**Background**

Plants that paint car bodies and large housings need a floor-mounted, six-axis spray-painting robot. It works in solvent vapour, reaches into openings and carries its gun at the end of a long arm. The maker expects to build 600 a year. It has machining, gear cutting, sheet metal, welding, painting and assembly. Its suppliers cast by all common methods, forge, extrude, mould, print, heat-treat, coat and sell drive components.

**Goals**

- Reach 2,700 mm from the turning axis to the wrist centre.
- Carry 15 kg, with its centre of gravity up to 350 mm ahead of the tool face.
- Sweep 270° about the base. Tilt the tool 100° from the forearm. Turn each wrist axis 1.5 turns either way.
- Move the main axes at 90°/s and the wrist axes at 400°/s.
- Repeat within ±0.5 mm at the tool face.
- Lead a 50 mm bundle of paint hoses inside the wrist.
- Be ready to move within 10 minutes of switching on.
- Allow routine service with the arm standing.
- Cost at most €22,000 to make, without the control cabinet.

**Constraints**

- Zone 1 atmosphere, IEC 60079; 0 to 40 °C; paint mist and thinner.
- Arm mass at most 700 kg.
- Existing cabinet: three-phase 200 V, 3.5 kW, six servo drives.
- Compressed air at 0.35 to 0.65 MPa.
- Floor: eight M16 bolts at (±277, ±116) and (±116, ±277) mm, and two 12 mm dowels at (0, ±312).
- Tool face: 116 mm spigot, 70 mm bore, six M6 threads on a 102 mm circle, and two 5 mm pins on the same circle.

---

**Loads at full stretch**

The worst static case is the arm held out level. The payload then hangs 2,700 + 180 + 350 = 3,230 mm from the shoulder, which gives 147 N × 3.23 m = 475 N m. I estimate the lower arm at 105 kg with its centre 0.65 m out, and everything beyond the elbow at 151 kg, centred 1.63 m out. They add 670 and 2,410 N m, so the shoulder must hold about 3,560 N m. The elbow must hold about 770 N m. The arm's own mass, not the gun, sizes the big drives.

**Vapour, motors and air**

Six flameproof motors would still leave connectors, an encoder board and a battery to protect one by one. Compressed air is at hand, so the hollow castings become one purged room. Air enters behind the elbow and flows back through the joints to a valve at the base. A flow of 250 l/min for 8 minutes is 2,000 l, about six fillings. The valve relieves at 0.05 MPa, which is the load on every cover of that room. The forearm and wrist hold no electrics. A bulkhead with a seal on each drive shaft shuts them off, so paint hoses can enter there.

**An arm at the side, a forearm in the middle**

A 1,300 mm lower arm and a 1,400 mm forearm give the reach. The lower arm stands 540 mm beside the turning axis and the elbow brings the forearm back to the middle. A fork with an arm on each side would need a second set of bearings at both joints. The offset twists the single arm by 166 kg × 9.81 × 0.54 m = 880 N m. Its closed section with 9 mm walls sees under 2 MPa of shear from that; the weaker opening under its cover isn't worked out yet.

The three wrist motors could sit at the wrist. With their reducers they weigh about 17 kg, and moving them there would add some 290 N m at the shoulder and bring electrics into the hose space. They stay behind the elbow, where they balance the forearm, and three tubular shafts of 30 mm run forward.

**Three big joints, two drives**

A motor straight on a 59:1 reducer would need 3,560 / (59 × 0.8) = 75 N m at the shoulder. It would also block the middle. I put the motor beside the axis and add a 25:75 spur stage. The ratio becomes 177:1, and a 59 mm bore is left for cables.

| Axis | Motor | Continuous at joint | Needed |
|---|---|---|---|
| 1 | 18.6 N m | 2,630 N m | acceleration only |
| 2 | 28.4 N m | 3,900 N m, reducer's limit | 3,560 N m |
| 3 | 8.34 N m | 1,080 N m | 770 N m |

Axis 1 has a peak of 6,400 N m. The stretched arm, with rotor and gears, carries 1,520 J at 100°/s, so its inertia is about 1,000 kg m² and it gets up to speed in 0.27 s.

Axes 1 and 2 share the same gear case, reducer and gears. That makes 1,200 sets a year and serves the cost target. The elbow has the same layout one size smaller. Each bought cycloidal reducer brings its own main bearings. The joint seal runs on a chromed steel sleeve, pressed by 0.2 mm onto the aluminium gear case. Cooling from 20 to 0 °C takes about 0.07 mm of that, so it still grips.

**A wrist that shares out the hoses' bend**

A wrist with right-angled axes kinks the hoses at one joint. I use three rolling axes with oblique joints, so the bend is shared between two knuckles. Two 45° joints would tilt the tool only 90°. Two at 60° give 120°.

Nested hollow shafts carry the motion. Each motor drives a 10:1 planetary reducer, a shaft and a 20:90 gear pair, 45:1 in all. With 3.18 N m motors the three axes get 121, 117 and 114 N m. The payload's lever about axis 4 is under 121 + 460 = 581 mm, so it needs at most 86 N m. About axis 5 it needs 147 N × 0.398 m = 59 N m.

The spur mesh has 0.09 mm of play on a 67.5 mm radius. That is 0.29 mm at the tool face, 216 mm from axis 4. A sprung twin gear beside each pinion takes it up to 20 N m at the joint. A sleeve and two PA12 elbows line most of the gears' bore and leave 62 mm clear.

**Bevel gears at a price**

Case-hardening distorts thin, hollow bevel gears, and their teeth would then have to be ground. To save that step I use steel supplied at 450 HB and mill the teeth last, held by the ground seats. Shims set each mesh to 0.06 mm of play. I estimate flank stresses of 700 to 890 MPa against about 990 allowed. The margin is small and has to be tested; if it fails, the teeth must be wider. Spur gears and pinions are hobbed from 16MnCr5 and case-hardened.

**Cables that live with twist**

Outside loops would catch paint, so the harness passes through the three hollow reducers. It is tied far from each joint, on tall stainless stays, so that the twist spreads. On axis 1, 150° over about 640 mm is 235° per metre. Torsion cables rated ±360° per metre are therefore required, and ±180° cables won't do. Power and encoder cables are plugged only inside the purged room.

**Running into the end**

Axes 1 to 3 have urethane blocks between cast lugs, 1.5° past their travel. The shoulder's takes the most: 2,170 J into 54 × 30 × 110 mm, or 12 J/cm³. The wrist can't hit anything inside itself, so it has software limits only.

**Castings at 600 a year**

Large cored shapes at this volume suit sand casting, where tooling is cheap. Base and turret are ductile iron, since their mass loads no arm joint. A 7,800 N m shoulder peak puts about 6.5 kN on the worst floor bolt. Arms, elbow housing and domed covers are A356. Flat covers are laser-cut. Spigots centre the main drives and the forearm's root. There a dowel in a radial slot only sets the angle, so no two close fits have to agree.

**Putting it together, getting back in**

The main drives are built and run on the bench, then bolted in. Base and turret are joined lying on their side, through the floor opening. The lower arm, upper arm and base box follow, then the harness is drawn in from the rear. Grease enters at each gear case and leaves through the base or the lower arm, reached through hatches and covers. The battery sits behind its own lid, with a spare socket so that the new one is connected first.

**Check against the brief**

- Reach: met, 2,700 mm.
- Payload: not shown. On estimated masses the shoulder has under a tenth to spare; the links have to be weighed, lightened if need be, and tested.
- Sweep, tilt and wrist turns: met, with 300°, 120° and two turns either way.
- Speed: rated 100 to 110°/s and 450 to 550°/s; to be tested. Lifting the stretched arm at 90°/s takes 5.6 kW at the joint, or 7 kW from a 4.4 kW motor, so it can only be brief. Turning axis 4 also turns the drives of 5 and 6, which limits combined speeds. Whether the buyer needs 400°/s on all at once is open; motor 6 would then turn at up to 9,000 rpm, so it would need a lower ratio.
- Repeatability: to be tested. I expect play of about 5, 8 and 13 arcmin on axes 4 to 6 where the load overcomes the sprung twin gears. At full stretch axis 1's spur play adds 0.21 mm; the main reducers' lost motion must still be specified.
- Hoses: to be tested. Two 25 mm holes in the entry plate wouldn't pass a 50 mm bundle, so it has one of 60 mm, plugged until the hoses go in. From there they can turn at a radius of about 120 mm, through the 2 × 82.5 × sin 60° − 30 = 113 mm between two drive shafts, into the wrist's 62 mm. That run has to be tried with real hoses. The wrist's elbows bend at a radius of only 52 mm, so the buyer must name supple hoses that also bear the wrist's twist.
- Ready time: 8 minutes by design; the flow is to be tested.
- Zone 1: to be tested and certified. The battery stays live without air, so its circuit must be intrinsically safe. The PA12 elbows need an antistatic grade.
- Temperature, paint and thinner: the wrist's seals have PTFE lips; to be tested. Thinner may swell the FKM joint seals and NBR gaskets, so ask which is used. Work out the enclosed motors' heat at 40 °C.
- Service: met for grease and battery. Changing the axis 1 reducer or its seal means laying the robot down.
- Mass: specified at 653 kg, the sum of my link estimates. That is only 7 % under 700 kg, so not shown; to be weighed, and the iron castings thinned if it is over.
- Supply: 200 V motors and air range match. The average is to be tested over a painting cycle. If 3.5 kW is also the cabinet's peak, which the buyer must say, the shoulder's 7 kW lifts must be slower.
- Floor and tool faces: met, with bolts at 277 and 116 mm, dowels at 312 mm, spigot 116 mm, bore 70 mm, threads and pins on 102 mm.
- Cost: not costed; parts and hours have to be priced. The shared drive, sand castings and unground bevel teeth serve it.



design.py (build123d, millimetres) builds the pieces and their assembly, and ends with product, the parts list, where each made piece names the folder of its shop programs. Its other words: bodies: what moves as one, the first standing still; joins: how the copies of a body hold; joints: a tree, each at 0 in the pose drawn; loops: pins that close a linkage; couples: gears, screws, belts and cables; cables: drawn only; order: each copy with the way it comes from, and how far; show: about six seconds of the product at work; stands: false if it is held, hung or bolted down; mounted: what a wall, door or bench holds; yearly: how many are made in a year; spec: the ratings, loads, sizes and flows of such a product; drives: what moves each axis; tools: tool points with their payload. Part 1 of 5:

FILE: design.py
"""Six-axis, air-purged spray-painting robot with a hollow three-roll wrist: 2,700 reach, 15 kg, 653 kg."""
import math
from bisect import bisect
from collections import namedtuple
from functools import cache
from itertools import accumulate
from types import SimpleNamespace as Sizes

from build123d import *


# ------------------------------------------------------------------ words for features
class R(float):
    """A corner's radius in an outline; a plain number in that place is a chamfer."""


Holes = namedtuple("Holes", "name places kind size depth spot", defaults=[None])  # spot: diameter and depth of the seat under a screw's head
BLIND = ("tap", "ream", "ream to the point")  # the other kinds of hole go through
Pad = namedtuple("Pad", "face size sunk taper bevel", defaults=[0])  # a drafted boss: wide, long and corner radius at its foot, which lies so far under its face; a bevel runs round that face
Seat = namedtuple("Seat", "name face d depth cored corner", defaults=[0, 0])  # a bored step; cored: the opening that it starts from; corner: the radius at its floor
Ring = namedtuple("Ring", "bore cord width depth")  # an O-ring and its groove
Slot = namedtuple("Slot", "face width depth length")  # round-ended, about the face's origin and along its x


def top(z, x=0, y=0):
    """A face that looks along +z."""
    return Pos(x, y, z)


def under(z, x=0, y=0):
    """A face that looks along -z."""
    return Pos(x, y, z) * Rot(180, 0, 0)


def point(at, x=0, y=0, z=0):
    return (at * Pos(x, y, z)).position


def way(at, x=0, y=0, z=1):
    return point(at, x, y, z) - at.position


def circle_of(face, count, pcd, first=None):
    """Places evenly round a circle on a face; they straddle the x axis unless the first angle is given."""
    first = 180 / count if first is None else first
    return [face * Rot(0, 0, first + 360 * k / count) * Pos(pcd / 2, 0, 0) for k in range(count)]


def spots(face, points):
    return [face * Pos(x, y, 0) for x, y in points]


def corners(x, y):
    return [(x, y), (-x, y), (-x, -y), (x, -y)]


def tapered_ring(radii, length, spans):
    """Points evenly round a wide end about the origin, round a narrow end further along y, and along the two leaning sides between them."""
    wide, narrow = ([point(top(0, 0, y) * Rot(0, 0, spans.lean + (half - 2 * spans.lean) * k / n), r) for k in range(n + 1)]
                    for r, y, half, n in zip(radii, (0, length), (-180, 180), spans.ends))
    sides = [wide[end] + (narrow[end] - wide[end]) * k / spans.side for end in (0, -1) for k in range(1, spans.side)]
    return [(p.X, p.Y) for p in wide + narrow + sides]


def radial(z, r, angles):
    """Places on a cylinder about z that look outward."""
    return [Rot(0, 0, a) * Pos(r, 0, z) * Rot(0, 90, 0) for a in angles]


# ------------------------------------------------------------------ skeleton and pose
SHOULDER_HEIGHT, LOWER_ARM, FOREARM = 800, 1300, 1400
WRIST_ANGLE, WRIST_LINK, FLANGE_FACE = 60, 140, 110  # axis 5 is oblique to 4 and to 6; 180 long when straight
RANGE = Sizes(turret=(-150, 150), shoulder=(-65, 140), elbow=(-65, 90), wrist=(-720, 720))
POSE = Sizes(turret=-20, shoulder=-10, elbow=-13, roll=-36, bend=90)

BASE_AT = Rot(0, 0, -90)  # each link's x points forward, its y to the robot's left
TURRET_AT = BASE_AT * Rot(0, 0, POSE.turret)
ARM_AT = TURRET_AT * Pos(0, 0, SHOULDER_HEIGHT) * Rot(0, POSE.shoulder, 0)
ELBOW_AT = ARM_AT * Pos(0, 0, LOWER_ARM) * Rot(0, -POSE.elbow, 0)
ALONG_X, ALONG_Y = Rot(0, 90, 0), Rot(-90, 0, 0)
FOREARM_AT = ELBOW_AT * ALONG_X  # z runs down the forearm, x points down
WRIST_AT = FOREARM_AT * Pos(0, 0, FOREARM)
TO_BEND = Rot(0, WRIST_ANGLE, 0)
TO_FLANGE = Pos(0, 0, WRIST_LINK) * Rot(0, -WRIST_ANGLE, 0)
ROLL_AT = WRIST_AT * Rot(0, 0, POSE.roll)
BEND_AT = ROLL_AT * TO_BEND * Rot(0, 0, POSE.bend)

# ------------------------------------------------------------------ standard sizes
PITCH = {3: 0.5, 4: 0.7, 5: 0.8, 6: 1, 8: 1.25, 10: 1.5, 12: 1.75, 16: 2}  # ISO 261
CLEAR = {3: 3.4, 4: 4.5, 5: 5.5, 6: 6.6, 8: 9, 10: 11, 12: 13.5, 16: 17.5}  # ISO 273
CAP_HEAD = {3: (5.5, 2.5), 4: (7, 3), 5: (8.5, 4), 6: (10, 5), 8: (13, 6), 10: (16, 8), 12: (18, 10)}  # ISO 4762: across, key
BUTTON_HEAD = {5: (9.5, 2.75, 3), 6: (10.5, 3.3, 4), 8: (14, 4.4, 5)}  # ISO 7380: across, high, key
RIBBED_HEAD = {10: (21, 2, 11), 12: (24, 2.2, 13)}  # socket screws with a ribbed locking flange: across it, thick, and the head's height
RIBBED_SPOT, CONE_TIP = 22, 2  # the seat of an M10 flange screw, and the flat on the 90 degree point of an ISO 4027 M8 set screw
DRILL_POINT, REAM_STOCK, LEAD_IN, BREAK = 118, 0.25, 1, 0.5
GASKET, GASKET_GAP = 2, 1.7  # NBR sheet, free and squeezed
PRESSURE_ANGLE, BACKLASH, WRIST_BACKLASH = 20, 0.08, 0.03  # each wheel's play in modules: ahead of the main reducers, and in the wrist, where scissors gears take it up

# ------------------------------------------------------------------ servo motors, IEC faces; the shaft points to +z
MOTOR_180 = Sizes(frame=180, corner=230, flange=18, pcd=200, screw=12, pilot=(114.3, 3.2), collar=(40, 4), shaft=(35, 62), key=(10, 8, 5, 45), end=8,
                  cap=(120, 45), rotor=90, socket=40)
MOTOR_130 = Sizes(frame=130, corner=165, flange=12, pcd=145, screw=8, pilot=(110, 5), collar=(28, 6), shaft=(22, 53), key=(6, 6, 3.5, 36), end=6,
                  cap=(96, 40), rotor=64, socket=23)
MOTOR_80 = Sizes(frame=80, corner=104, flange=8, pcd=90, screw=5, pilot=(70, 3), collar=(22, 3), shaft=(19, 35), key=(6, 6, 3.5, 22), end=0,
                 cap=(66, 30), rotor=40, socket=17)
MOTORS = {"Turret": (MOTOR_180, 250), "Shoulder": (MOTOR_180, 290), "Elbow": (MOTOR_130, 190), "Wrist": (MOTOR_80, 148)}  # frame and length
ENCODER_SOCKET, SOCKET_HEIGHT, SOCKET_THREAD = 17, 16, 8
PLUG_LENGTH = {17: 30, 23: 36, 40: 58}

# ------------------------------------------------------------------ main drives
# z = 0 is the face that bears the reducer's flange; +z points to the driven link, and the motor stands on +x.
LARGE = Sizes(  # axes 1 and 2
    case_d=350, case_t=30, pilot_d=290, pilot_l=15, nose=58, carrier_d=250, face=70, input_d=110, input_bore=70, input_end=-30,
    case_screws=(16, 320, 12, 50), carrier_screws=(18, 205, 12, 45), wheel_screws=(6, 90, 6, 20), tube_screws=(4, 130, 5, 16), rim_screws=(16, 508, 10, 35),
    module=2.5, teeth=(25, 75), width=25, gear_top=-26, wheel_web=10, wheel_recess=164, hub_d=50, collar=(70, 11), washer=(52, 4), pinion_ring=Ring(46, 1.5, 2, 1.15),
    chamber_d=280, floor=-55, rim=-76, plate=-80, back=-90, rim_d=540, spigot_d=470, pinion_room=(72, -20), pinion_seal=(90, 10), motor=MOTOR_180, motor_screw=40,
    tube=(65, 59), tube_seal=(85, 8), tube_flange=(144, 6), tube_ring=Ring(115, 2, 3, 1.5), stay=37, skirt=-16, track_d=355, lip_seal=(380, 15), cup_floor=63, web=25, web_hole=152, dowel=(10, 24),
    stop=(193, 238), dog=(15, 35), buffer_r=211, buffer=(54, 30), buffer_screw=(5, 16), buffer_holes=[(11, 6), (-11, -6)], inlet=-40, outlet=(86, 320))
SMALL = Sizes(  # axis 3
    case_d=256, case_t=24, pilot_d=210, pilot_l=12, nose=46, carrier_d=180, face=56, input_d=86, input_bore=54, input_end=-25,
    case_screws=(12, 234, 10, 40), carrier_screws=(12, 148, 10, 40), wheel_screws=(6, 70, 5, 16), tube_screws=(4, 103, 5, 16), rim_screws=(12, 360, 10, 30),
    module=2, teeth=(24, 66), width=20, gear_top=-21, wheel_web=8, wheel_recess=112, hub_d=38, collar=(55, 9), washer=(38, 3), pinion_ring=Ring(32, 1.5, 2, 1.15),
    chamber_d=200, floor=-46, rim=-62, plate=-66, back=-76, rim_d=390, spigot_d=330, pinion_room=(58, -16), pinion_seal=(72, 8), motor=MOTOR_130, motor_screw=30,
    tube=(44, 38), tube_seal=(62, 8), tube_flange=(114, 6), tube_ring=Ring(89, 2, 3, 1.5), stay=29, skirt=-15, track_d=260, lip_seal=(280, 14), cup_floor=50, web=22, web_hole=120, dowel=(8, 20),
    stop=(143, 163), dog=(21, 35), buffer_r=151, buffer=(28, 24), buffer_screw=(4, 16), buffer_holes=[(0, 6), (0, -6)], inlet=-33, outlet=(70, 180))
CYCLOID_RATIO, O_CORD, O_GROOVE, RIM_DOWEL = 59, 3, (4, 2.4), (8, 20)
# End stops: the gear case's dog crushes a urethane block against a lug cast on the other link. Crushed by 40 %, the block just fills the gap between the two links, and has taken 12 to 14 J/cm3:
# the outstretched arm at full speed, with rotor, gears and the fall over that stroke, 1,520 J on axis 1, 2,170 J on axis 2 and 505 J on axis 3.
STOP = Sizes(margin=1.5, draft=1.5, corner=2, gap=4)  # degrees past the range; the room over dog and lug
STOP_1, STOP_2, STOP_3 = (Sizes(travel=[-a for a in limits], length=length, dog=dog, lug=lug) for limits, length, dog, lug in (
    (RANGE.turret, 70, 15, 13.5), (RANGE.shoulder, 110, 21, 22), (RANGE.elbow, 70, 21, 21)))  # the block's length, and the degrees from its middle to the dog's and to the lug's
ZERO_SLOT = Sizes(width=8, depth=3, inset=5, past=20)  # at a main axis's zero an 8 mm gauge key slides into the slots of dog and skirt at once
PILOT_PLAY, HUB_PLAY = 0.15, 0.05  # on the diameter, in the large seats and on the wrist's hubs
RING_PRESS, CUP_PRESS, SLEEVE_PRESS, SEAL_PRESS = 0.012, 0.035, 0.2, 0.3  # on ball bearings that are also held both ways, drawn cups, wear sleeves, and the rubber jacket of a lip seal
DOWEL_PRESS = 0.02  # a dowel that only its grip keeps in gets an undersize reamer
DOWEL_PLAY, DOWEL_FLOAT = 0.02, Sizes(plate=1, casting=4)  # a dowel that only clocks stands in a radial slot, so much wider and longer than itself
ROLLER_PLAY, ROLLER_NIP = 0.03, 0.2  # a crossed-roller ring is pushed into its H7 seat; the retainer's lip stands so much proud that it clamps the narrowest ring, 0.12 under size
STAY = Sizes(t=2, radius=2, angle=45, width=20, neck=16, notch=6, tip=22, tie=8, bundle=14.3, trunk=24.3, screw=(5, 12))  # holds the harness; its radius is trunk as far as the turret's motors, and bundle beyond
# A tall stay stands on a gear case, clear of the twisting harness, and is cranked in to its tie at the far end of the run along the axis
TALL_STAY = Sizes(t=3, radius=3, lead=0.5, straight=15, angle=20, tip=25)  # lead: from the foot to the first bend; straight: from a bend to the leg's taper
TURRET_STAY = Sizes(drive=LARGE, reach=250, root=70, tab=STAY.trunk)  # from the gear case to the tie, the leg's width at its root, and from the axis to the tab
SHOULDER_STAY = Sizes(drive=LARGE, reach=210, root=70, tab=STAY.bundle)
ELBOW_STAY = Sizes(drive=SMALL, reach=210, root=50, tab=STAY.bundle)  # it ends short of axis 5's drive shaft
TIE = Sizes(width=4.8, t=1.3, head=(8, 5), loop=(0, STAY.bundle), trunk_loop=(STAY.trunk - STAY.bundle, STAY.trunk))  # a loop's middle and radius
TUBE_HUB = Sizes(pilot=3, play=0.05, length=13, wall=7.5, step=1, press=0.06)  # the tube flange's pilot centres it in the carrier's bore, and the ground tube is pressed into its hub up to a step
CARRIER_CORNER, CARRIER_BORE = 2, 0.1  # the radius in the recess that takes a carrier, and how much the carrier's bore is larger than the input shaft
CAST_STOCK, SPOT = 3, 2  # on machined faces, and under a screw's head
CAST_BEVEL, CAST_FILLET = 2, 3  # round a machined land that stands out beyond its cover, and in the pocket behind a pad
PORT_THREAD = (10, 1)
# Grease goes in at the spur gears, through the reducer's discs and bearings, and out by a port in its carrier and a plug in the driven link's web.
OUTLET = Sizes(spot=16, ring=Ring(12, 1.5, 2, 1.15), plug=(14, 3, 8, 5))  # DIN 908: across, high, thread and key

AXIS_1 = Pos(0, 0, 400) * Rot(0, 0, 90) * Rot(180, 0, 0)  # in the turret: output down, motor on the arm's side
AXIS_2_Y, AXIS_3_Y = 356, 394
AXIS_2 = Pos(0, AXIS_2_Y, SHOULDER_HEIGHT) * ALONG_Y * Rot(0, 0, -90)  # in the turret: motor above the axis
AXIS_3 = Pos(0, AXIS_3_Y, 0) * ALONG_Y * Rot(0, 0, 90)  # in the elbow housing: motor below the axis
# The same frames on the links that the carriers are bolted to, as they lie at each axis's zero.
CUP_1, CUP_2, CUP_3 = AXIS_1, Pos(0, 0, -SHOULDER_HEIGHT) * AXIS_2, Pos(0, 0, LOWER_ARM) * AXIS_3


def centres(d):
    return d.module * sum(d.teeth) / 2


def motor_screws(m, face):
    return circle_of(face, 4, m.pcd)


def beside(face, screws):
    """A dowel's place on a circle of screws, half way between two of them."""
    return circle_of(face, 1, screws[1], 0)


def grease_outlet(d, face):
    """Between two of the carrier's screws, and inside their circle."""
    return circle_of(face, 1, 2 * d.outlet[0], d.outlet[1])


def stay_screws(d, face):
    """The two places of the tube flange's pattern that lie away from the motor."""
    return circle_of(face, *d.tube_screws[:2])[1:3]


def gear_case_seats(d):
    pilot = d.motor.pilot
    step = d.back + math.ceil(pilot[1] + 0.5)
    return [Seat("reducer pilot", top(0), d.pilot_d, d.pilot_l + 1, d.chamber_d - 4),
            Seat("motor pilot", under(d.back, centres(d)), pilot[0], step - d.back),
            Seat("pinion seal", under(step, centres(d)), *d.pinion_seal),
            Seat("pinion room", under(step + d.pinion_seal[1], centres(d)), d.pinion_room[0], d.pinion_room[1] - step - d.pinion_seal[1]),
            Seat("tube seal", under(d.back), *d.tube_seal),
            Seat("tube way", under(d.back + d.tube_seal[1]), d.tube[0] + 4, d.floor - d.back - d.tube_seal[1] + 2)]


def gear_case_holes(d):
    return [Holes("case screws", circle_of(top(0), *d.case_screws[:2]), "tap", d.case_screws[2], d.case_screws[3] - d.case_t + 3),
            Holes("rim screws", circle_of(top(d.floor), *d.rim_screws[:2]), "clear", d.rim_screws[2], d.floor - d.rim, (RIBBED_SPOT, SPOT)),
            Holes("motor screws", motor_screws(d.motor, under(d.back, centres(d))), "tap", d.motor.screw, d.motor_screw - d.motor.flange + 3),
            Holes("stay screws", stay_screws(d, under(d.back)), "tap", *STAY.screw),
            Holes("rim dowel", beside(under(d.rim), d.rim_screws), "ream", RIM_DOWEL[0], RIM_DOWEL[1] / 2),
            Holes("grease inlet", radial(d.inlet, d.case_d / 2 + CAST_STOCK + 0.5, [90]), "tap through", PORT_THREAD, (d.case_d - d.chamber_d) / 2 + 7)]


def rim_seat(d, at):
    """What takes a gear case, on the casting that holds the motor."""
    face = at * top(d.rim)
    return ([Seat("gear case spigot", face, d.spigot_d, d.rim - d.plate + 2, d.spigot_d - 2 * CAST_STOCK)],
            [Holes("rim screws", circle_of(face, *d.rim_screws[:2]), "tap", d.rim_screws[2], d.rim_screws[3] - (d.floor - d.rim - SPOT) + 2.5)])


def lug_angles(stop):
    """The stop dog, opposite the motor, meets a buffer a little beyond each end of its travel about the drive's z. Gives each lug's angle, and the side that faces the dog."""
    beyond = STOP.margin + stop.dog + stop.lug
    return [((180 + min(stop.travel) - beyond) % 360, 1), ((180 + max(stop.travel) + beyond) % 360, -1)]


def buffer_z(d, length=0):
    """The middle of the gap between the links; a block leans by the lug's draft, so its foot lies a little higher."""
    return (d.skirt + d.floor) / 2 + length / 2 * math.tan(math.radians(STOP.draft))


def buffer_places(d, at, stop):
    """The middles of the lugs' drafted flanks."""
    return [at * Rot(0, 0, a + side * stop.lug) * Pos(d.buffer_r, -side * stop.length / 2, buffer_z(d, stop.length)) * Rot(-side * (90 + STOP.draft), 0, 0) for a, side in lug_angles(stop)]


def buffer_screws(d, at, stop):
    return [p for foot in buffer_places(d, at, stop) for p in spots(foot, d.buffer_holes)]


def buffer_seat(d):
    """The moulded-in steel foot under the screws' heads; two diameters of thread go into the lug."""
    return d.buffer_screw[1] - 2 * d.buffer_screw[0]


def zero_slot(d, face):
    s = ZERO_SLOT
    start, end = d.stop[0] + s.inset, d.stop[1] + s.past
    return Slot(face * Pos(-(start + end) / 2, 0, 0), s.width, s.depth, end - start)


def clocking_slot(place, dowel, depth, more):
    """It points at the spigot or dowel that centres the piece, so their distance needn't agree."""
    return Slot(place, dowel[0] + DOWEL_PLAY, depth, dowel[0] + more)


def flange_slot(face, screws, dowel):
    """In a casting's face, for the free half of the dowel that is pressed into the other piece."""
    return clocking_slot(beside(face, screws)[0], dowel, dowel[1] / 2 + 1, DOWEL_FLOAT.casting)


def carrier_slot(d, at):
    return flange_slot(at * under(d.face), d.carrier_screws, d.dowel)


def rim_slot(d, at):
    return flange_slot(at * top(d.rim), d.rim_screws, RIM_DOWEL)


def cup_seat(d, at, stop):
    """What takes a reducer's carrier, on the driven casting."""
    (count, pcd, size, _), back = d.carrier_screws, at * top(d.face + d.web + SPOT)
    return ([Seat("lip seal", at * under(d.skirt), *d.lip_seal, d.case_d + 14),
             Seat("carrier spigot", at * under(d.cup_floor), d.carrier_d, d.face - d.cup_floor, d.web_hole - 2, CARRIER_CORNER)],
            [Holes("carrier screws", circle_of(back, count, pcd), "clear", size, d.web + SPOT, (RIBBED_HEAD[size][0] + 2, SPOT)),
             Holes("grease outlet", grease_outlet(d, back), "tap through", PORT_THREAD, d.web + SPOT, (OUTLET.spot, SPOT)),
             Holes("buffer screws", buffer_screws(d, at, stop), "tap", d.buffer_screw[0], 2.5 * d.buffer_screw[0])])


# ------------------------------------------------------------------ base: outlines are (radius, height, corner)
BASE_R, BASE_FOOT, BASE_WALL, BASE_TOP = 350, 20, 7, AXIS_1.position.Z - LARGE.skirt
FLOOR_PLATE = Sizes(d=510, t=6, recess=12, ledge=30, opening=462, screws=(12, 488, 6, 16))  # bears the purge pressure
BASE_OUTSIDE = [(0, 0), (BASE_R, 0), (BASE_R - 0.5, BASE_FOOT, R(3)), (343, BASE_FOOT + 3, R(4)), (336, 358, R(50)), (250, BASE_TOP, R(20)), (0, BASE_TOP)]
BASE_WELL = [(0, BASE_TOP + 1), (184, BASE_TOP + 1), (181, 337, R(10)), (LARGE.web_hole / 2, 337), (LARGE.web_hole / 2 - 1, 300), (0, 300)]
BASE_BOSS = (120, 305)  # radius and height of the face that the carrier's screws bear on
BASE_ROOM = [(0, -1), (FLOOR_PLATE.opening / 2, -1), (FLOOR_PLATE.opening / 2, FLOOR_PLATE.ledge, R(3)), (258, FLOOR_PLATE.ledge, R(4)), (266, BASE_FOOT, R(4)), (336, BASE_FOOT, R(6)), (329, 354.5, R(43)), (249, 408, R(8)),
             (241, 391, R(6)), (197, 391, R(20)), (193, 322, R(16)), (132, BASE_BOSS[1], R(30)), (0, BASE_BOSS[1])]  # the well's floor tapers from 32 at the carrier to 17 at its wall
ANCHORS = corners(277, 116) + corners(116, 277)
ANCHOR_POCKET = Sizes(r=268, width=64, height=150, corner=24)
BOX_FACE = Pos(-365, 0, 250) * Rot(0, -90, 0) * Rot(0, 0, -90)  # z points to the rear, y up
BOX_PAD, BOX_WAY, BOX_SCREWS = (204, 152, 16), (132, 84, 20), (corners(84, 58), 10, 30)
BOX_FRAME, BOX_FRAME_LAND = Pad(BOX_FACE, BOX_PAD, 70, 0), 28  # cored from inside to an even ring that just covers the screws' holes
HATCH = Sizes(w=180, h=150, r=22, t=4, opening=(140, 110, 14), screws=[(x, y) for x in (-60, 0, 60) for y in (-65, 65)] + [(-80, 0), (80, 0)])  # on the base and on the elbow housing
HATCH.pad = (HATCH.w + 12, HATCH.h + 12, HATCH.r + 6)
HAND_HOLE, HAND_HOLE_LAND = Pad(Rot(0, 0, 135) * Pos(346, 0, 245) * ALONG_X * Rot(0, 0, 90), HATCH.pad, 70, 0, CAST_BEVEL), 20  # a hand's way to the mouth of the cable tube and to axis 1's grease outlet
BASE_SEATS, BASE_HOLES = cup_seat(LARGE, CUP_1, STOP_1)
BASE_SLOT, BASE_DOWEL_SLOT = zero_slot(LARGE, CUP_1 * under(LARGE.skirt)), carrier_slot(LARGE, CUP_1)
BASE_SEATS += [Seat("floor plate", under(0), FLOOR_PLATE.d + 2, FLOOR_PLATE.recess, FLOOR_PLATE.opening)]
BASE_HOLES += [Holes("anchor bolts", spots(under(0), ANCHORS), "clear", 16, BASE_FOOT + 1),
               Holes("anchor dowels", spots(under(0), [(0, 312), (0, -312)]), "ream", 12, 12),
               Holes("floor plate screws", circle_of(under(FLOOR_PLATE.recess), *FLOOR_PLATE.screws[:2]), "tap", 6, 10),
               Holes("box screws", spots(BOX_FACE, BOX_SCREWS[0]), "tap", 10, 19),
               Holes("hatch screws", spots(HAND_HOLE.face, HATCH.screws), "tap", 6, 12)]
WELL_VENTS = Holes("well vents", circle_of(top(337), 20, 314), "clear", 8, 27)  # it is bolted down by these for milling, and they vent the room behind the joint's seal

# ------------------------------------------------------------------ base box behind the base
BOX = Sizes(w=336, h=236, r=18, depth=220, wall=7, front=15, rear=18, draft=1.2)
BOX_BLOCK = Pad(under(0), (BOX.w, BOX.h, BOX.r), BOX.depth, BOX.draft, LEAD_IN)
BOX_LID = Sizes(w=324, h=110, r=12, t=5, rise=57, opening=(286, 72, 12), screws=[(x, y) for x in (-152, -76, 0, 76, 152) for y in (-46, 46)])
BOX_LIDS = [top(BOX.depth, 0, BOX_LID.rise), top(BOX.depth, 0, -BOX_LID.rise)]  # battery cover above, connector plate below
BOX_STAY = under(BOX.front + STAY.t, 0, -2) * Rot(0, 0, -90)  # its tab points into the way to the base
# Behind each lid a plate stands on four spacers and stays in the box when the lid comes off: the tray of board and battery above, the socket panel below.
TRAY = Sizes(w=280, h=68, r=11, t=2, screws=corners(130, 22), screw=(5, 12))
SPACER = Sizes(across=8, length=100, stud=8, thread=14)
TRAY_FEET = [top(BOX.front, 0, lid.position.Y) for lid in BOX_LIDS]
BOX_HOLES = [Holes("base screws", spots(top(BOX.front), BOX_SCREWS[0]), "clear", 10, BOX.front, (RIBBED_SPOT, SPOT)),
             Holes("cover screws", [p for lid in BOX_LIDS for p in spots(lid, BOX_LID.screws)], "tap", 6, 11),
             Holes("stay screws", stay_screws(LARGE, BOX_STAY * top(BOX.front + STAY.t)), "tap through", STAY.screw[0], BOX.front),
             Holes("spacers", [p for foot in TRAY_FEET for p in spots(foot, TRAY.screws)], "tap", TRAY.screw[0], SPACER.stud + 1.5)]
# Panel parts: place, thread, pitch, and the body's diameter and length. The cabinet's cables come in through Ex glands, and their plugs mate in line behind them, inside the purged box.
INNER_SOCKETS = {"Power socket": ((-92, 0), 50, 1.5, 62, 26), "Arm power socket": ((-18, 0), 50, 1.5, 62, 26), "Encoder socket": ((40, 14), 25, 1.5, 34, 28)}  # wired, and put through the socket panel from behind
GLANDS = {"Power gland": ("Power socket", 32, 42, 36, 24), "Arm power gland": ("Arm power socket", 32, 42, 36, 20), "Encoder gland": ("Encoder socket", 20, 28, 28, 11)}  # socket, thread, across, long, cable
# On the connector plate only air and the intrinsically safe circuit connect outside; the pressure switch's port opens into the box.
PLATE_PARTS = {name: (INNER_SOCKETS[socket][0], d, 1.5, across, high) for name, (socket, d, across, high, _) in GLANDS.items()} | {
    "Air inlet": ((24, -22), 16, 1.5, 22, 24), "Safe circuit socket": ((54, -22), 16, 1.5, 23, 22), "Cable gland": ((84, -22), 16, 1.5, 22, 22),
    "Master valve": ((122, -6), 20, 1.5, 44, 70), "Pressure switch": ((74, 16), 10, 1, 22, 46)}
PANEL = INNER_SOCKETS | PLATE_PARTS
SOCKET_NUTS, SOCKET_PLAY = {"Socket nut": (50, 60, 6), "Encoder socket nut": (25, 30, 4)}, 0.5
PANEL_STUB, AIR_BORE, GLAND_BORE, GLAND_PLUG, PILOT_PORT = BOX_LID.t + 7, 6, 7, 10, Sizes(d=10, bore=4, z=30, reach=32)
VALVE_BORE = 14  # the master valve's relief passes all that the purge tube can bring at full line pressure
EARTH_STUD, EARTH_LUG = (100, 28), Sizes(d=10, t=1, reach=16)
BONDED_SEAL = {5: (10, 5.7, 1), 6: (11, 6.7, 1), 8: (14, 8.7, 1)}  # under the heads of screws in through holes: across, bore, thick
BOARD = Sizes(w=140, h=60, t=1.6, r=3, at=(-26, 0), screws=corners(65, 25) + [(0, 25), (0, -25)], hole=3.2, encoders=[(x, 14) for x in (-50, -30, -10, 10, 30, 50)], trunk=(-22, -14),
              cell=(46, -18), spare_cell=(58, -12))  # the new battery is plugged into the spare socket before the old one is pulled
BATTERY = Sizes(w=34, h=52, t=20, ear=(10, 66, 2), at=(76, 0), screws=[(0, 29.5), (0, -29.5)])
STANDOFF = (5, 6, 5)  # stud-welded to the tray: across, high, thread
STANDOFFS = [(s.at[0] + x, s.at[1] + y) for s in (BOARD, BATTERY) for x, y in s.screws]

# ------------------------------------------------------------------ turret: rows are (station, from, to, half depth, fullness)
TURRET_WALL, NECK_R = 7, LARGE.rim_d / 2
NECK_FACE, SHOULDER_FACE = AXIS_1.position.Z - LARGE.rim, AXIS_2_Y + LARGE.rim
NECK_OUTSIDE = [(0, NECK_FACE), (NECK_R, NECK_FACE), (NECK_R, 505, R(6)), (235, 514, R(40)), (140, 522), (0, 522)]
NECK_ROOM = [(0, NECK_FACE - 1), (232, NECK_FACE - 1), (232, 506, R(6)), (140, 514), (0, 514)]
SADDLE_ROWS = [(503, -128, 240, 236, 2), (570, -116, 242, 238, 2.5), (680, -106, 242, 232, 2.9), (790, -98, 238, 222, 3)]
DRUM_ROWS = [(-117, 546, 976, 215, 2), (-55, 538, 1026, 244, 2), (20, 534, 1060, 262, 2), (120, 534, 1067, 266, 2), (251, 534, 1066, 266, 2)]
SHOULDER_RIM = [(0, 247), (NECK_R, 249, R(4)), (NECK_R, SHOULDER_FACE), (0, SHOULDER_FACE)]
DRUM_BEAD = [(0, 42), (273, 50, R(6)), (273, 72, R(6)), (0, 80)]
TYPE_PAD = Pad(Pos(272, 150, SHOULDER_HEIGHT) * ALONG_X * Rot(0, 0, 90), (130, 90, 14), 30, 5)  # takes the type plate
COVER_FACE = Pos(0, -140, 760) * Rot(90, 0, 0)  # z points away from the arm, y up
TURRET_COVER = Sizes(d=450, flange=14, opening=380, screws=(12, 420, 8, 25), wall=6, end=46,
                     rows=[(10, -197, 197, 197, 2), (60, -194, 176, 188, 2), (110, -178, 132, 162, 2), (135, -166, 104, 143, 2), (190, -150, 82, 126, 2)])
TURRET_SEATS, TURRET_HOLES = (a + b for a, b in zip(rim_seat(LARGE, AXIS_1), rim_seat(LARGE, AXIS_2)))
TURRET_HOLES += [Holes("cover screws", circle_of(COVER_FACE, *TURRET_COVER.screws[:2]), "tap", 8, 13)]
TURRET_SLOTS = [rim_slot(LARGE, at) for at in (AXIS_1, AXIS_2)]
LIFTING_PAD = Pad(top(1076, 0, 160), (136, 150, 18), 30, 5)  # the lifting bracket's four threads are shut by sealed screws
TIE_LUG = Sizes(count=4, d=44, pcd=368, front=-6, back=-20, holes=[(-9, 9), (-9, -9)])  # inside the cover's opening; it is bolted down by them for milling
LIFTING_HOLES = Holes("lifting bracket", spots(LIFTING_PAD.face, corners(46, 56)), "tap through", 8, 23)
TIE_LUGS = circle_of(COVER_FACE, TIE_LUG.count, TIE_LUG.pcd)
TIE_HOLES = Holes("holding lugs", [p for at in TIE_LUGS for p in spots(at * top(TIE_LUG.front), TIE_LUG.holes)], "clear", 8, TIE_LUG.front - TIE_LUG.back)

# ------------------------------------------------------------------ lower arm: hub outlines are (radius, y, corner)
ARM_WALL, CAP_Y, ARM_COVER_Y = 9, 615, 630
BEAM_ROWS = [(0, 448, 596, 160, 3), (190, 444, 608, 158, 3.3), (380, 444, 630, 146, 3.8), (650, 460, 624, 124, 3.7), (930, 470, 620, 112, 3.5),
             (1130, 466, 620, 118, 3.5), (1300, 465, 616, 126, 3.2)]
SHOULDER_SKIRT, ELBOW_SKIRT = AXIS_2_Y + LARGE.skirt, AXIS_3_Y + SMALL.skirt
SHOULDER_HUB = [(0, SHOULDER_SKIRT), (246, SHOULDER_SKIRT, R(4)), (246, 428, R(30)), (180, 484, R(40)), (168, CAP_Y, R(3)), (0, CAP_Y)]
SHOULDER_CUP = [(0, SHOULDER_SKIRT - 1), (183, SHOULDER_SKIRT - 1), (183, 374, R(4)), (237, 374, R(8)), (237, 419, R(14)), (LARGE.web_hole / 2, 419), (LARGE.web_hole / 2, 455), (0, 455)]  # the skirt is thick enough to feed its stop lugs
SHOULDER_ROOM = [(0, 453), (194, 453, R(8)), (169, 480, R(30)), (160, 596, R(8)), (128, 596, R(3)), (128, CAP_Y + 1), (0, CAP_Y + 1)]  # the web is 34 thick from the carrier out to the wall
ELBOW_HUB = [(0, ELBOW_SKIRT), (168, ELBOW_SKIRT, R(3)), (168, 398, R(8)), (155, 412, R(12)), (153, 470, R(60)), (134, 622, R(6)), (0, 624)]
ELBOW_CUP = [(0, ELBOW_SKIRT - 1), (135, ELBOW_SKIRT - 1), (137, 399), (144, 417, R(10)), (144, 444, R(10)), (SMALL.web_hole / 2, 444), (SMALL.web_hole / 2, 476), (0, 476)]
ELBOW_ROOM = [(0, 474), (94, 474, R(20)), (143, 464, R(8)), (127, 610, R(8)), (0, 610)]
SHOULDER_CAP = Sizes(face=Pos(0, CAP_Y, 0) * ALONG_Y, d=324, t=6, opening=256, screws=(12, 296, 6, 16))
ARM_COVER = Sizes(face=Pos(0, ARM_COVER_Y, LOWER_ARM) * ALONG_Y, r=(136, 80), length=290, t=6, land=30, inset=13, pad=3, sunk=62)  # y runs down the arm
ARM_COVER_SPANS = Sizes(ends=(6, 3), side=4, lean=10)  # from screw to screw round both ends and along each side: short enough to keep the gasket pressed between them
ARM_COVER.screws = tapered_ring([r - ARM_COVER.inset for r in ARM_COVER.r], ARM_COVER.length, ARM_COVER_SPANS)
HOSE_BRACKET = Sizes(face=Pos(0, ARM_COVER_Y, 775) * ALONG_Y, length=240, foot=56, height=66, t=3, radius=3, corner=8, screws=[(0, 90), (0, -90)], hose=22, hoses=(-75, -25, 25, 75))
BRACKET_PAD, BRACKET_BOSS = Pad(HOSE_BRACKET.face, (64, 230, 20), 18, 10, CAST_BEVEL), (20, 22)  # a boss behind each screw, across and deep
HARNESS_Y, ARM_CLIP = 540, Sizes(offset=26, rise=16, t=2, width=20, tail=9, screw=(8, 20), boss=(24, 32, 52))  # a cushioned clip on a boss under the arm cover
CLIP_FACE = Pos(ARM_CLIP.offset, HARNESS_Y - ARM_CLIP.rise, LOWER_ARM - ARM_COVER.length) * ALONG_Y
CLIP_HOLE = Holes("clip screw", [CLIP_FACE], "tap", *ARM_CLIP.screw)
ARM_SLOTS = [zero_slot(d, at * under(d.skirt)) for d, at in ((LARGE, CUP_2), (SMALL, CUP_3))]
ARM_DOWEL_SLOTS = [carrier_slot(LARGE, CUP_2), carrier_slot(SMALL, CUP_3)]
ARM_SEATS, ARM_HOLES = (a + b for a, b in zip(cup_seat(LARGE, CUP_2, STOP_2), cup_seat(SMALL, CUP_3, STOP_3)))
ARM_HOLES += [Holes("cap screws", circle_of(SHOULDER_CAP.face, *SHOULDER_CAP.screws[:2]), "tap", 6, 11),
              Holes("cover screws", spots(ARM_COVER.face, ARM_COVER.screws), "tap", 6, 11),
              Holes("bracket screws", spots(HOSE_BRACKET.face, HOSE_BRACKET.screws), "tap", 6, 11)]

# ------------------------------------------------------------------ elbow housing: rows are (station, from, to, bottom, top, fullness)
ELBOW_WALL, ELBOW_REAR, ELBOW_FRONT = 8, -200, 300
ELBOW_ROWS = [(-178, -226, 226, -226, 226, 2), (-100, -222, 226, -229, 254, 2.25), (0, -212, 222, -226, 252, 2.4), (110, -195, 203, -207, 214, 2.3),
              (200, -174, 177, -178, 180, 2.1), (268, -163, 163, -163, 163, 2)]
BARREL_ROWS = [(110, -172, 176, -190, 226, 2.1), (210, -182, 184, -188, 214, 2.1), (302, -186, 186, -186, 188, 2)]
FRONT_D, FRONT_OPENING, ROOT_SCREWS, ROOT_SPIGOT = 344, 236, (12, 318, 10, 35), (280, 4)
REAR_FACE, FRONT_FACE = ALONG_X * under(ELBOW_REAR), ALONG_X * top(ELBOW_FRONT)
REAR_COVER = Sizes(d=470, flange=14, opening=396, screws=(12, 442, 8, 25), wall=6, length=250, neck=207, tail=176, end=44)
MOTOR_PLATE = Sizes(d=380, t=15, opening=320, screws=(8, 352, 8, 25), cable_hole=36, cable_at=(82.5, 108), dowel=(6, 20))  # an open cable hole passes a plug beside the other cable
GROMMET = Sizes(flange=42, bore=14, slit=0.5)  # split: it goes round its two cables once they are drawn
BULKHEAD = Sizes(d=272, t=12, sunk=18, ledge=15, screws=(6, 250, 5, 20), dowel=(5, 20), bearing=(30, 42, 7), seal=4)  # ends the purged room
ELBOW_PAD = Pad(top(265, -40, 60), HATCH.pad, 76, 4, CAST_BEVEL)  # its hatch is a hand's way to the elbow motor's plugs, the tie, the cable holes and the purge nozzle
NAME_PAD = Pad(Pos(-75, -236, 0) * Rot(90, 0, 0), (184, 134, 32), 41, 10)  # the flat that carries the maker's name
ELBOW_SEATS, ELBOW_HOLES = rim_seat(SMALL, AXIS_3)
ELBOW_SLOT = rim_slot(SMALL, AXIS_3)
BULKHEAD_FACE = FRONT_FACE * Pos(0, 0, -BULKHEAD.sunk)
ELBOW_SEATS += [Seat("forearm spigot", FRONT_FACE, ROOT_SPIGOT[0], BULKHEAD.sunk, FRONT_OPENING)]
ELBOW_HOLES += [Holes("cover screws", circle_of(REAR_FACE, *REAR_COVER.screws[:2]), "tap", 8, 13),
                Holes("plate screws", circle_of(REAR_FACE, *MOTOR_PLATE.screws[:2]), "tap", 8, 13),
                Holes("plate dowels", circle_of(REAR_FACE, 2, MOTOR_PLATE.screws[1], 0), "ream", MOTOR_PLATE.dowel[0], 10),
                Holes("forearm screws", circle_of(FRONT_FACE, *ROOT_SCREWS[:2]), "tap", 10, 20),
                Holes("forearm dowel", beside(FRONT_FACE, ROOT_SCREWS), "ream", RIM_DOWEL[0], RIM_DOWEL[1] / 2),
                Holes("bulkhead screws", circle_of(BULKHEAD_FACE, *BULKHEAD.screws[:2]), "tap", 5, 8),
                Holes("bulkhead dowels", circle_of(BULKHEAD_FACE, 2, BULKHEAD.screws[1], 0), "ream", BULKHEAD.dowel[0], 8),
                Holes("hatch screws", spots(ELBOW_PAD.face, HATCH.screws), "tap", 6, 12)]

# ------------------------------------------------------------------ forearm, along z from the elbow's axis
FOREARM_END, ROOT_FLANGE, WRIST_D, WRIST_SCREWS, WRIST_SPIGOT = 1050, 18, 250, (12, 234, 6, 25), (214, 32)  # the spigot guides the wrist before its splines meet
ROOT_R, NECK_SPIGOT_R = ((spigot[0] - PILOT_PLAY) / 2 for spigot in (ROOT_SPIGOT, WRIST_SPIGOT))
FOREARM_OUTSIDE = [(0, ELBOW_FRONT - ROOT_SPIGOT[1]), (ROOT_R, ELBOW_FRONT - ROOT_SPIGOT[1], LEAD_IN), (ROOT_R, ELBOW_FRONT), (FRONT_D / 2, ELBOW_FRONT),
                   (FRONT_D / 2, ELBOW_FRONT + ROOT_FLANGE), (148, ELBOW_FRONT + ROOT_FLANGE), (148, 324), (145, 332, R(20)), (141, 620, R(2000)), (121, 1010, R(30)),
                   (WRIST_D / 2, 1022, R(10)), (WRIST_D / 2, FOREARM_END), (0, FOREARM_END)]
FOREARM_ROOM = [(0, 290), (131, 290), (131, 318, R(10)), (138, 334, R(20)), (134, 620, R(2000)), (114.5, 990, R(10)), (104, 1010, R(10)), (104, FOREARM_END + 1), (0, FOREARM_END + 1)]
HOSE_PLATE = Sizes(face=Pos(-140, 0, 890) * Rot(0, -90, 0), w=190, h=104, r=26, t=3, opening=(150, 64, 14), plugs=[(0, 0)], plug=(60, 68),
                   screws=[(x, y) for x in (-70, 0, 70) for y in (-42, 42)])  # where paint hoses enter the wrist's bore
HOSE_PAD = Pad(HOSE_PLATE.face, (HOSE_PLATE.w + 12, HOSE_PLATE.h + 12, HOSE_PLATE.r + 6), 34, 5)
HOSE_PAD_WALL, HOSE_PAD_LAND = 7, 14  # it is cored from inside
FOREARM_SEATS = [Seat("wrist spigot", top(FOREARM_END), WRIST_SPIGOT[0], WRIST_SPIGOT[1] + 1, 208)]
FOREARM_SLOT = flange_slot(under(ELBOW_FRONT), ROOT_SCREWS, RIM_DOWEL)
FOREARM_HOLES = [Holes("root screws", circle_of(under(ELBOW_FRONT), *ROOT_SCREWS[:2]), "clear", 10, ROOT_FLANGE),
                 Holes("wrist screws", circle_of(top(FOREARM_END), *WRIST_SCREWS[:2]), "tap", 6, 14),
                 Holes("wrist dowel", beside(top(FOREARM_END), WRIST_SCREWS), "ream", 6, 10),
                 Holes("hose plate screws", spots(HOSE_PLATE.face, HOSE_PLATE.screws), "tap", 5, 9)]

# ------------------------------------------------------------------ wrist drives
WRIST_MODULE, WRIST_TEETH, RING_WIDTH, PLANET_RATIO = 1.5, (20, 90), 22, 10
WRIST_CASE = 0.25  # the depth of the hard case on pinions and splines
SHAFT_R = WRIST_MODULE * sum(WRIST_TEETH) / 2
SHAFT_ANGLE = {"roll": 0, "bend": 120, "flange": 240}
PLANET = Sizes(d=70, length=78, adapter=30, pilot=(52, 5), collar=(22, 8), shaft=36, screws=(4, 62, 5, 20))
PLATE_Z = ELBOW_REAR - MOTOR_PLATE.t
SPLINE = Sizes(module=0.5, teeth=30, shift=0.8, tip=15.9, root=14.55, hub=(15, 16), play=0.04)  # JIS D 2001 16 x 30 x 0.5; the hob cuts a deeper root
# A coupling's case-hardened spline ends 30 short of the weld, and a relief bore between them keeps the weld's shrinkage off it. The front one slides; retaining compound fills the rear one's play.
SHAFT_TUBE, COUPLING = (30, 1.5), Sizes(head=60, plug=10, funnel=3, spline=30, relief=18, runout=1.5)
SHAFT_PLAY = 0.02  # the tube is ground so much under size, to slide through the bulkhead's 6806 bearing
# Beside each pinion runs a narrow twin. A C-spring, pinned to the shaft and bent 14 degrees further than it sits, turns it against the ring gear's other flanks: 20 Nm at the joint.
SCISSORS = Sizes(width=6, bore=20, play=0.04, lug=6, pin=(4, 8), pin_angle=-45)
SPRING_PIN = Sizes(wall=0.8, slit=0.4, press=0.1)
C_SPRING = Sizes(r=10.5, t=2, width=14, gap=1, float=0.2, hole=4.2, free=14)  # gap: degrees that the twin springs on when out of mesh
SHAFT_FLOAT, COUPLING_LID = 1, (23, 2)  # end play for the forearm's tolerances and warmth; the lid, welded all round on the rear coupling, keeps the purge out of the tube

# ------------------------------------------------------------------ wrist: z is measured from the point where the axis meets the one before, or on axis 4 the next
BORE, SEAL_BORE = 70, (72, 46)  # the hollow gears' bore, and its ground mouth: across, and how far from the apex it ends
SLIM, CLIP = 8, (2, 2.5, 3)  # width of the thin-section rings; retaining rings: thick, groove under the shaft's size, land
# The bevel gears are of steel that comes hardened and tempered. Their parallel-depth straight teeth are milled last, held by the ground seats, so no quench moves them and they run true within 0.02
BEVEL = Sizes(module=3, addendum=2.4, flank=2.4, root=1.25, backlash=0.03, land=0.4, cone=90 - WRIST_ANGLE / 2)
BEND_BEVEL, FLANGE_BEVEL = Sizes(teeth=44, width=10, bore=104), Sizes(teeth=32, width=8, bore=SEAL_BORE[0])
SHIM = Sizes(t=0.5, play=0.2, land=3)  # picked by thickness: one behind a bevel gear sets its mesh to 0.06 of play, and one at the shaft's far end takes up the float
ROLLER_L = Sizes(bore=140, outside=156, land=146, cored=141, retainer=182, screws=(12, 169, 4, 16), ring=Ring(158, 1.5, 2, 1))  # crossed-roller rings of axes 4 and 5
ROLLER_S = Sizes(bore=100, outside=116, land=106, cored=105, retainer=142, screws=(8, 129, 4, 16), ring=Ring(118, 1.5, 2, 1))  # and of axis 6
RING_NUT = Sizes(pitch=1, t=7, wall=4, slot=(8, 1.5))  # clamps an inner ring against its shoulder; set with thread locker
RETAINER_T, RETAINER_PILOT, NECK_RING, HUB_RING, HUB_LIP = 11, 2, Ring(212, 1.5, 2, 1.15), Ring(143, 2, 3, 1.5), 4
# Thinner doesn't swell the wrist's seals: each has a stainless case and two PTFE lips, the outer one a wiper, and runs on a ground, hard-chromed track. It goes on over a fitting sleeve.
WRIST_SEAL = Sizes(wall=4, t=6, skin=0.6, press=0.15, nip=0.2)
NOSE, BEND_FACE, FLANGE_SEAT = -86, 62, 58  # the fronts of the three roller rings
HOUSING_MOUTH, BEND_MOUTH, FLANGE_MOUTH = (z + RETAINER_PILOT for z in (NOSE, BEND_FACE, FLANGE_SEAT))  # the faces that the retainers are screwed to; a retainer's pilot enters the ring's seat
# Spigot and end face alone place a body on its hub. Cone-point screws bear on the front flank of a groove that runs all round the hub, and draw the end face tight; friction there carries the torque.
ROLL_HUB_FRONT, BEND_HUB_FRONT, SKIRT_SCREWS = -52, 95, (8, 8, 20)
VEE = Sizes(depth=3, width=4, flank=2.5, tip_r=70.8)  # the groove, its chamfered flanks, and the radius that the screws' points reach

SKIRT_DOWEL, DOWEL_ANGLE, DOWEL_SLOT = (6, 24), 270, (6.1, 7, 8)  # one pull dowel clocks the body and backs the friction up; its slot in the hub is wide, deep and long
ZERO_HOLE = Sizes(d=4, depth=5, behind=-6, ahead=21, angle=90)  # at a wrist axis's zero the two pins of a gauge fork enter a hole on each side of the retainer
ROLL_SKIRT, BEND_SKIRT = NOSE + RETAINER_T + 1, BEND_FACE + RETAINER_T + 1
ROLL_SCREWS_Z, BEND_SCREWS_Z = ROLL_SKIRT + 9, BEND_SKIRT + 9
RING_Z = {"roll": -176, "bend": -200, "flange": -230}  # rear faces of the three ring gears
RING_BORE, RING_SHRINK = {"bend": 100, "flange": 80}, 0.06  # shrunk on warm: the grip alone carries twice the peak torque
RING_KEY, KEY_ANGLES = (6, 4, 2.5, 20), (0, 180)  # two low keys, as the thin wall allows: wide, high, deep in the shaft, long
GEAR_ROOM, HOUSING_REAR, NECK_BEARING, NECK_WALL, NECK_REAR = -150, -234, -250, -258, FOREARM_END - FOREARM
HOUSING_D, HOUSING_SPIGOT, HOUSING_SCREWS = 220, (208, 3), (6, 190, 6, 35)
NEEDLE, PINION_BEARING, FLANGE_BEARING, BEND_BEARING = (10, 14, 10), (17, 30, 7), (80, 96, SLIM), (110, 126, SLIM)
SLEEVE = Sizes(d=68, bore=62, flange=124, t=8, front=-47, screws=(3, 110, 4, 16))  # keeps the paint hoses off the turning shaft
# An elbow lines each knuckle: it leads the hoses past the teeth, and its X-rings shut the grease off from the bore. It floats in the gears' mouths, and a peg keeps it from cocking.
LINER = Sizes(d=71.2, leg=45, bend=52, seal=41, ring=Ring(66.4, 1.78, 2, 1.15), boss=(14, 58), hole=(6.4, 12), pegs=(45, 24))
TOOL_FLANGE = Sizes(d=140, spigot=116, spigot_l=21, rear=70, screws=(6, 102, 6, 12), pin=(5, 10), own=(6, 88, 5, 20), dowel=(5, 12))
FLANGE_GEAR_FRONT = TOOL_FLANGE.rear + 4
FLANGE_AT, FLANGE_GEAR_TURN = BEND_AT * TO_FLANGE, Rot(0, 0, 180 / FLANGE_BEVEL.teeth)
ADAPTER, ROD, WEIGHT = Sizes(d=128, t=12, lip=5), (26, 310), (120, 150)  # the test weight on the flange


def bevel_point(gear, inward, across):
    """(radius, z) on a bevel gear whose apex is the origin and whose teeth look to +z: inward from the heel, across the pitch cone."""
    cone = math.radians(BEVEL.cone)
    along = BEVEL.module * gear.teeth / 2 / math.sin(cone) - inward
    return along * math.sin(cone) + across * math.cos(cone), -along * math.cos(cone) + across * math.sin(cone)


def bevel_rim(gear, way=1, apex=0):
    """The toothed end of a blank, from its bore over the toe to the heel."""
    (r, z), heel, slope = bevel_point(gear, gear.width, BEVEL.addendum), bevel_point(gear, 0, BEVEL.addendum), math.tan(math.radians(BEVEL.cone))
    points = [(gear.bore / 2, z - (r - gear.bore / 2) * slope), (r - BEVEL.land / slope, z - BEVEL.land), (r + BEVEL.land * slope, z - BEVEL.land), heel]
    return [(r, apex + way * z) for r, z in points]


def clip_groove(d, start, end, inside=False):
    r, floor = d / 2, (d + CLIP[1] * (1 if inside else -1)) / 2
    return [(r, start), (floor, start), (floor, end), (r, end)]


def nut_thread(ring, face):
    """On a hub, behind the roller ring whose front lies at face and behind a relief: diameter, pitch, from and to."""
    return ring.bore, RING_NUT.pitch, face - SLIM - RING_NUT.t, face - SLIM - CLIP[0]


def seal_bore(way=1):
    """The step from a hollow gear's bore up to the mouth that the liner's X-ring runs in."""
    return [(BORE / 2, way * SEAL_BORE[1]), (SEAL_BORE[0] / 2, way * SEAL_BORE[1])]


def hub_groove(front):
    """For the O-ring between a hub and its body, as met from the hub's front."""
    r, start, end = ROLLER_L.land / 2, front - HUB_LIP, front - HUB_LIP - HUB_RING.width
    return [(r, start), (r - HUB_RING.depth, start), (r - HUB_RING.depth, end), (r, end)]


def vee_groove(screws_z):
    """As met from the hub's front. Only its front flank touches the screws' cones."""
    r = ROLLER_L.land / 2
    start = screws_z + CONE_TIP / 2 + r - VEE.flank - VEE.tip_r
    return [(r, start, VEE.flank), (r - VEE.depth, start), (r - VEE.depth, start - VEE.width), (r, start - VEE.width, VEE.flank)]


def tip_r(module, teeth):
    return module * (teeth + 2) / 2


BEND_TIP, FLANGE_TIP, RING_TIP = bevel_rim(BEND_BEVEL)[-1][0], bevel_rim(FLANGE_BEVEL)[-1][0], tip_r(WRIST_MODULE, WRIST_TEETH[1])
RELIEF = (121, 1.5)  # across and deep: the roll hub's shoulder touches only the outer ring of the bend shaft's bearing
ROLL_HUB = [(63, ROLL_HUB_FRONT, BREAK), (73, ROLL_HUB_FRONT, LEAD_IN), *hub_groove(ROLL_HUB_FRONT), *vee_groove(ROLL_SCREWS_Z), (73, NOSE), (70, NOSE),
            *clip_groove(ROLLER_L.bore, NOSE - SLIM, NOSE - SLIM - CLIP[0]), (70, -101, BREAK), (63.5, -101),
            (63.5, RING_Z["roll"] + RING_WIDTH), (RING_TIP, RING_Z["roll"] + RING_WIDTH), (RING_TIP, RING_Z["roll"], BREAK), (58, RING_Z["roll"], BREAK),
            (58, RING_Z["roll"] + SHIM.t + SLIM), (56, RING_Z["roll"] + SHIM.t + SLIM),
            (56, ROLL_HUB_FRONT - SLIM - RELIEF[1]), (RELIEF[0] / 2, ROLL_HUB_FRONT - SLIM - RELIEF[1]), (RELIEF[0] / 2, ROLL_HUB_FRONT - SLIM), (63, ROLL_HUB_FRONT - SLIM)]
BEND_SHAFT = [*bevel_rim(BEND_BEVEL), (BEND_TIP, -49, BREAK), (58.5, -49), (58.5, ROLL_HUB_FRONT + SHIM.t), (55, ROLL_HUB_FRONT + SHIM.t), (55, -62, LEAD_IN), (50, -62),
              *clip_groove(100, RING_Z["roll"], RING_Z["roll"] - CLIP[0]), *clip_groove(100, RING_Z["bend"], RING_Z["bend"] - CLIP[0]),
              (50, RING_Z["bend"] - 5, BREAK), (45, RING_Z["bend"] - 5, BREAK), (45, -54), (48, -54), (48, -46, BREAK), (BEND_BEVEL.bore / 2, -46)]
FLANGE_SHAFT = [*bevel_rim(FLANGE_BEVEL), (FLANGE_TIP, -39, BREAK), (43.5, -39), (43.5, SHIM.t - 46), (40, SHIM.t - 46),
                *clip_groove(80, RING_Z["flange"] + RING_WIDTH + CLIP[0], RING_Z["flange"] + RING_WIDTH), *clip_groove(80, RING_Z["flange"], RING_Z["flange"] - CLIP[0]),
                *clip_groove(80, NECK_BEARING, NECK_BEARING - CLIP[0]), (40, NECK_WALL + 2, BREAK), (BORE / 2, NECK_WALL + 2, BREAK), *seal_bore(-1)]
IDLER_COLLAR = (58, WRIST_LINK - 58)
BEND_HUB = [*bevel_rim(BEND_BEVEL, -1), (BEND_TIP, 47), (70, 47, BREAK), *clip_groove(ROLLER_L.bore, BEND_FACE - SLIM - CLIP[0], BEND_FACE - SLIM), (70, BEND_FACE), (73, BEND_FACE),
            *reversed(hub_groove(BEND_HUB_FRONT) + vee_groove(BEND_SCREWS_Z)), (73, BEND_HUB_FRONT, LEAD_IN), (58, BEND_HUB_FRONT, BREAK), *clip_groove(116, IDLER_COLLAR[1] + SLIM + CLIP[0], IDLER_COLLAR[1] + SLIM, True),
            (58, IDLER_COLLAR[0] - SLIM), (55.5, IDLER_COLLAR[0] - SLIM), (55.5, 46), (BEND_BEVEL.bore / 2, 46)]
IDLER_HALF = [*seal_bore(), *bevel_rim(FLANGE_BEVEL, -1), (FLANGE_TIP, 44), (50, 46), (50, IDLER_COLLAR[0]), (53, IDLER_COLLAR[0])]
IDLER = IDLER_HALF + [(r, WRIST_LINK - z) for r, z in reversed(IDLER_HALF)]
FLANGE_GEAR = [*bevel_rim(FLANGE_BEVEL, -1), (FLANGE_TIP, 41), (50, 43), *clip_groove(ROLLER_S.bore, FLANGE_SEAT - SLIM - CLIP[0], FLANGE_SEAT - SLIM), (50, FLANGE_SEAT + SHIM.t),
               (53, FLANGE_SEAT + SHIM.t), (53, FLANGE_GEAR_FRONT, LEAD_IN), (BORE / 2, FLANGE_GEAR_FRONT, BREAK), *seal_bore()]
HUB_THREADS = {"Roll hub": nut_thread(ROLLER_L, NOSE), "Bend hub": nut_thread(ROLLER_L, BEND_FACE), "Flange gear": nut_thread(ROLLER_S, FLANGE_SEAT)}
NUT_THREADS = {name: (ring.bore, RING_NUT.pitch, 0, RING_NUT.t) for name, ring in (("Ring nut", ROLLER_L), ("Flange ring nut", ROLLER_S))}
TOOL_FLANGE_SEAT = (ROLLER_S.land + HUB_PLAY) / 2
TOOL_FLANGE_OUTLINE = [(TOOL_FLANGE_SEAT, TOOL_FLANGE.rear, BREAK), (TOOL_FLANGE.d / 2, TOOL_FLANGE.rear, LEAD_IN), (TOOL_FLANGE.d / 2, FLANGE_FACE - TOOL_FLANGE.spigot_l, LEAD_IN),
                       (TOOL_FLANGE.spigot / 2, FLANGE_FACE - TOOL_FLANGE.spigot_l), (TOOL_FLANGE.spigot / 2, FLANGE_FACE, LEAD_IN), (BORE / 2, FLANGE_FACE, LEAD_IN),
                       (BORE / 2, FLANGE_GEAR_FRONT), (TOOL_FLANGE_SEAT, FLANGE_GEAR_FRONT)]
HOUSING_SPIGOT_R, ROLLER_SEAT = (HOUSING_SPIGOT[0] - PILOT_PLAY) / 2, ((ROLLER_L.outside + ROLLER_PLAY) / 2, NOSE - SLIM)
WRIST_HOUSING = [(ROLLER_SEAT[0], HOUSING_MOUTH, BREAK), (91, HOUSING_MOUTH, BREAK), (108, -150, R(150)), (HOUSING_D / 2, -185), (HOUSING_D / 2, HOUSING_REAR, BREAK), (HOUSING_SPIGOT_R, HOUSING_REAR),
                 (HOUSING_SPIGOT_R, HOUSING_REAR - HOUSING_SPIGOT[1], BREAK), (88, HOUSING_REAR - HOUSING_SPIGOT[1], BREAK), (88, GEAR_ROOM), (71.5, GEAR_ROOM, BREAK),
                 (71.5, -103), (75.5, -103), (75.5, ROLLER_SEAT[1]), ROLLER_SEAT]
NECK_FRONT, NECK_FLANGE, NECK_BORE = HOUSING_REAR - HOUSING_SPIGOT[1], NECK_REAR + 24, 91
WRIST_NECK = [(HOUSING_SPIGOT[0] / 2, HOUSING_REAR, BREAK), (HOUSING_D / 2, HOUSING_REAR, BREAK), (HOUSING_D / 2, -290, R(60)), (WRIST_SCREWS[1] / 2, NECK_FLANGE), (WRIST_D / 2, NECK_FLANGE, BREAK),
              (WRIST_D / 2, NECK_REAR, BREAK),
              (NECK_SPIGOT_R, NECK_REAR), (NECK_SPIGOT_R, NECK_REAR - WRIST_SPIGOT[1], 2 * LEAD_IN), (102, NECK_REAR - WRIST_SPIGOT[1], BREAK), (102, NECK_WALL),
              (NECK_BORE / 2, NECK_WALL), (NECK_BORE / 2, NECK_FRONT, BREAK), (HOUSING_SPIGOT[0] / 2, NECK_FRONT)]
SLEEVE_REAR = NECK_WALL - SLEEVE.t
HOSE_SLEEVE = [(r, z, LEAD_IN) for r, z in ((SLEEVE.bore / 2, SLEEVE.front), (SLEEVE.d / 2, SLEEVE.front), (SLEEVE.d / 2, SLEEVE_REAR - 6), (SLEEVE.bore / 2, SLEEVE_REAR - 6))]
SLEEVE_FLANGE = [(SLEEVE.d / 2 + 0.05, NECK_WALL, BREAK), (SLEEVE.flange / 2, NECK_WALL, BREAK), (SLEEVE.flange / 2, SLEEVE_REAR, BREAK), (SLEEVE.d / 2 + 0.05, SLEEVE_REAR)]
ADAPTER_OUTLINE = [(CLEAR[12] / 2, 0), (TOOL_FLANGE.spigot / 2 + 0.02, 0), (TOOL_FLANGE.spigot / 2 + 0.02, -ADAPTER.lip, BREAK), (ADAPTER.d / 2, -ADAPTER.lip, BREAK), (ADAPTER.d / 2, ADAPTER.t, 2),
                   (CLEAR[12] / 2, ADAPTER.t)]
BODY_R, KNUCKLE_R, BEND_BALL_R = ROLLER_L.retainer / 2, 94, 76
SHAFT_PLACES = {axis: Rot(0, 0, a) * Pos(SHAFT_R, 0, 0) for axis, a in SHAFT_ANGLE.items()}
SKIRT_ANGLES = [360 * (k + 0.5) / SKIRT_SCREWS[0] for k in range(SKIRT_SCREWS[0])]
PINION_SHOULDER, PINION_COLLAR = NECK_WALL + 12, 23
TAIL = Sizes(shoulder=NECK_WALL - 2, spline=(NECK_WALL - 30, NECK_WALL - 12), end=NECK_WALL - 36, d=14, point=2)  # a pinion's pointed nose finds the coupling's funnel before the splines meet


def retainer_outline(ring):
    """The pilot clamps the roller ring's outer race; the seal is pressed in from outside."""
    bore, pilot, seat = ring.land / 2 + 1.5, (ring.outside - HUB_PLAY) / 2, ring.land / 2 + WRIST_SEAL.wall
    face, floor = RETAINER_PILOT + ROLLER_NIP, RETAINER_T - WRIST_SEAL.t
    return [(bore, 0), (pilot, 0, 0.3), (pilot, face), (ring.retainer / 2, face, BREAK), (ring.retainer / 2, RETAINER_T, LEAD_IN), (seat, RETAINER_T, BREAK), (seat, floor), (bore, floor)]


def retainer_seal(ring):
    return ring.ring, under(RETAINER_PILOT + ROLLER_NIP)


def ring_nut_outline(ring):
    r = ring.bore / 2
    return [(r, 0), (r + RING_NUT.wall, 0, BREAK), (r + RING_NUT.wall, RING_NUT.t, LEAD_IN), (r, RING_NUT.t)]


def ring_nut_slots(ring):
    """For a face spanner."""
    return [Slot(at, *RING_NUT.slot, 2 * RING_NUT.slot[0]) for at in circle_of(under(0), 4, ring.bore + RING_NUT.wall)]


def retainer_holes(ring):
    return [Holes("retainer screws", circle_of(top(RETAINER_T), *ring.screws[:2]), "clear", 4, RETAINER_T - RETAINER_PILOT, (8, 4.5))]


def retainer_threads(ring, mouth):
    return Holes("retainer screws", circle_of(mouth, *ring.screws[:2]), "tap", ring.screws[2], 13)
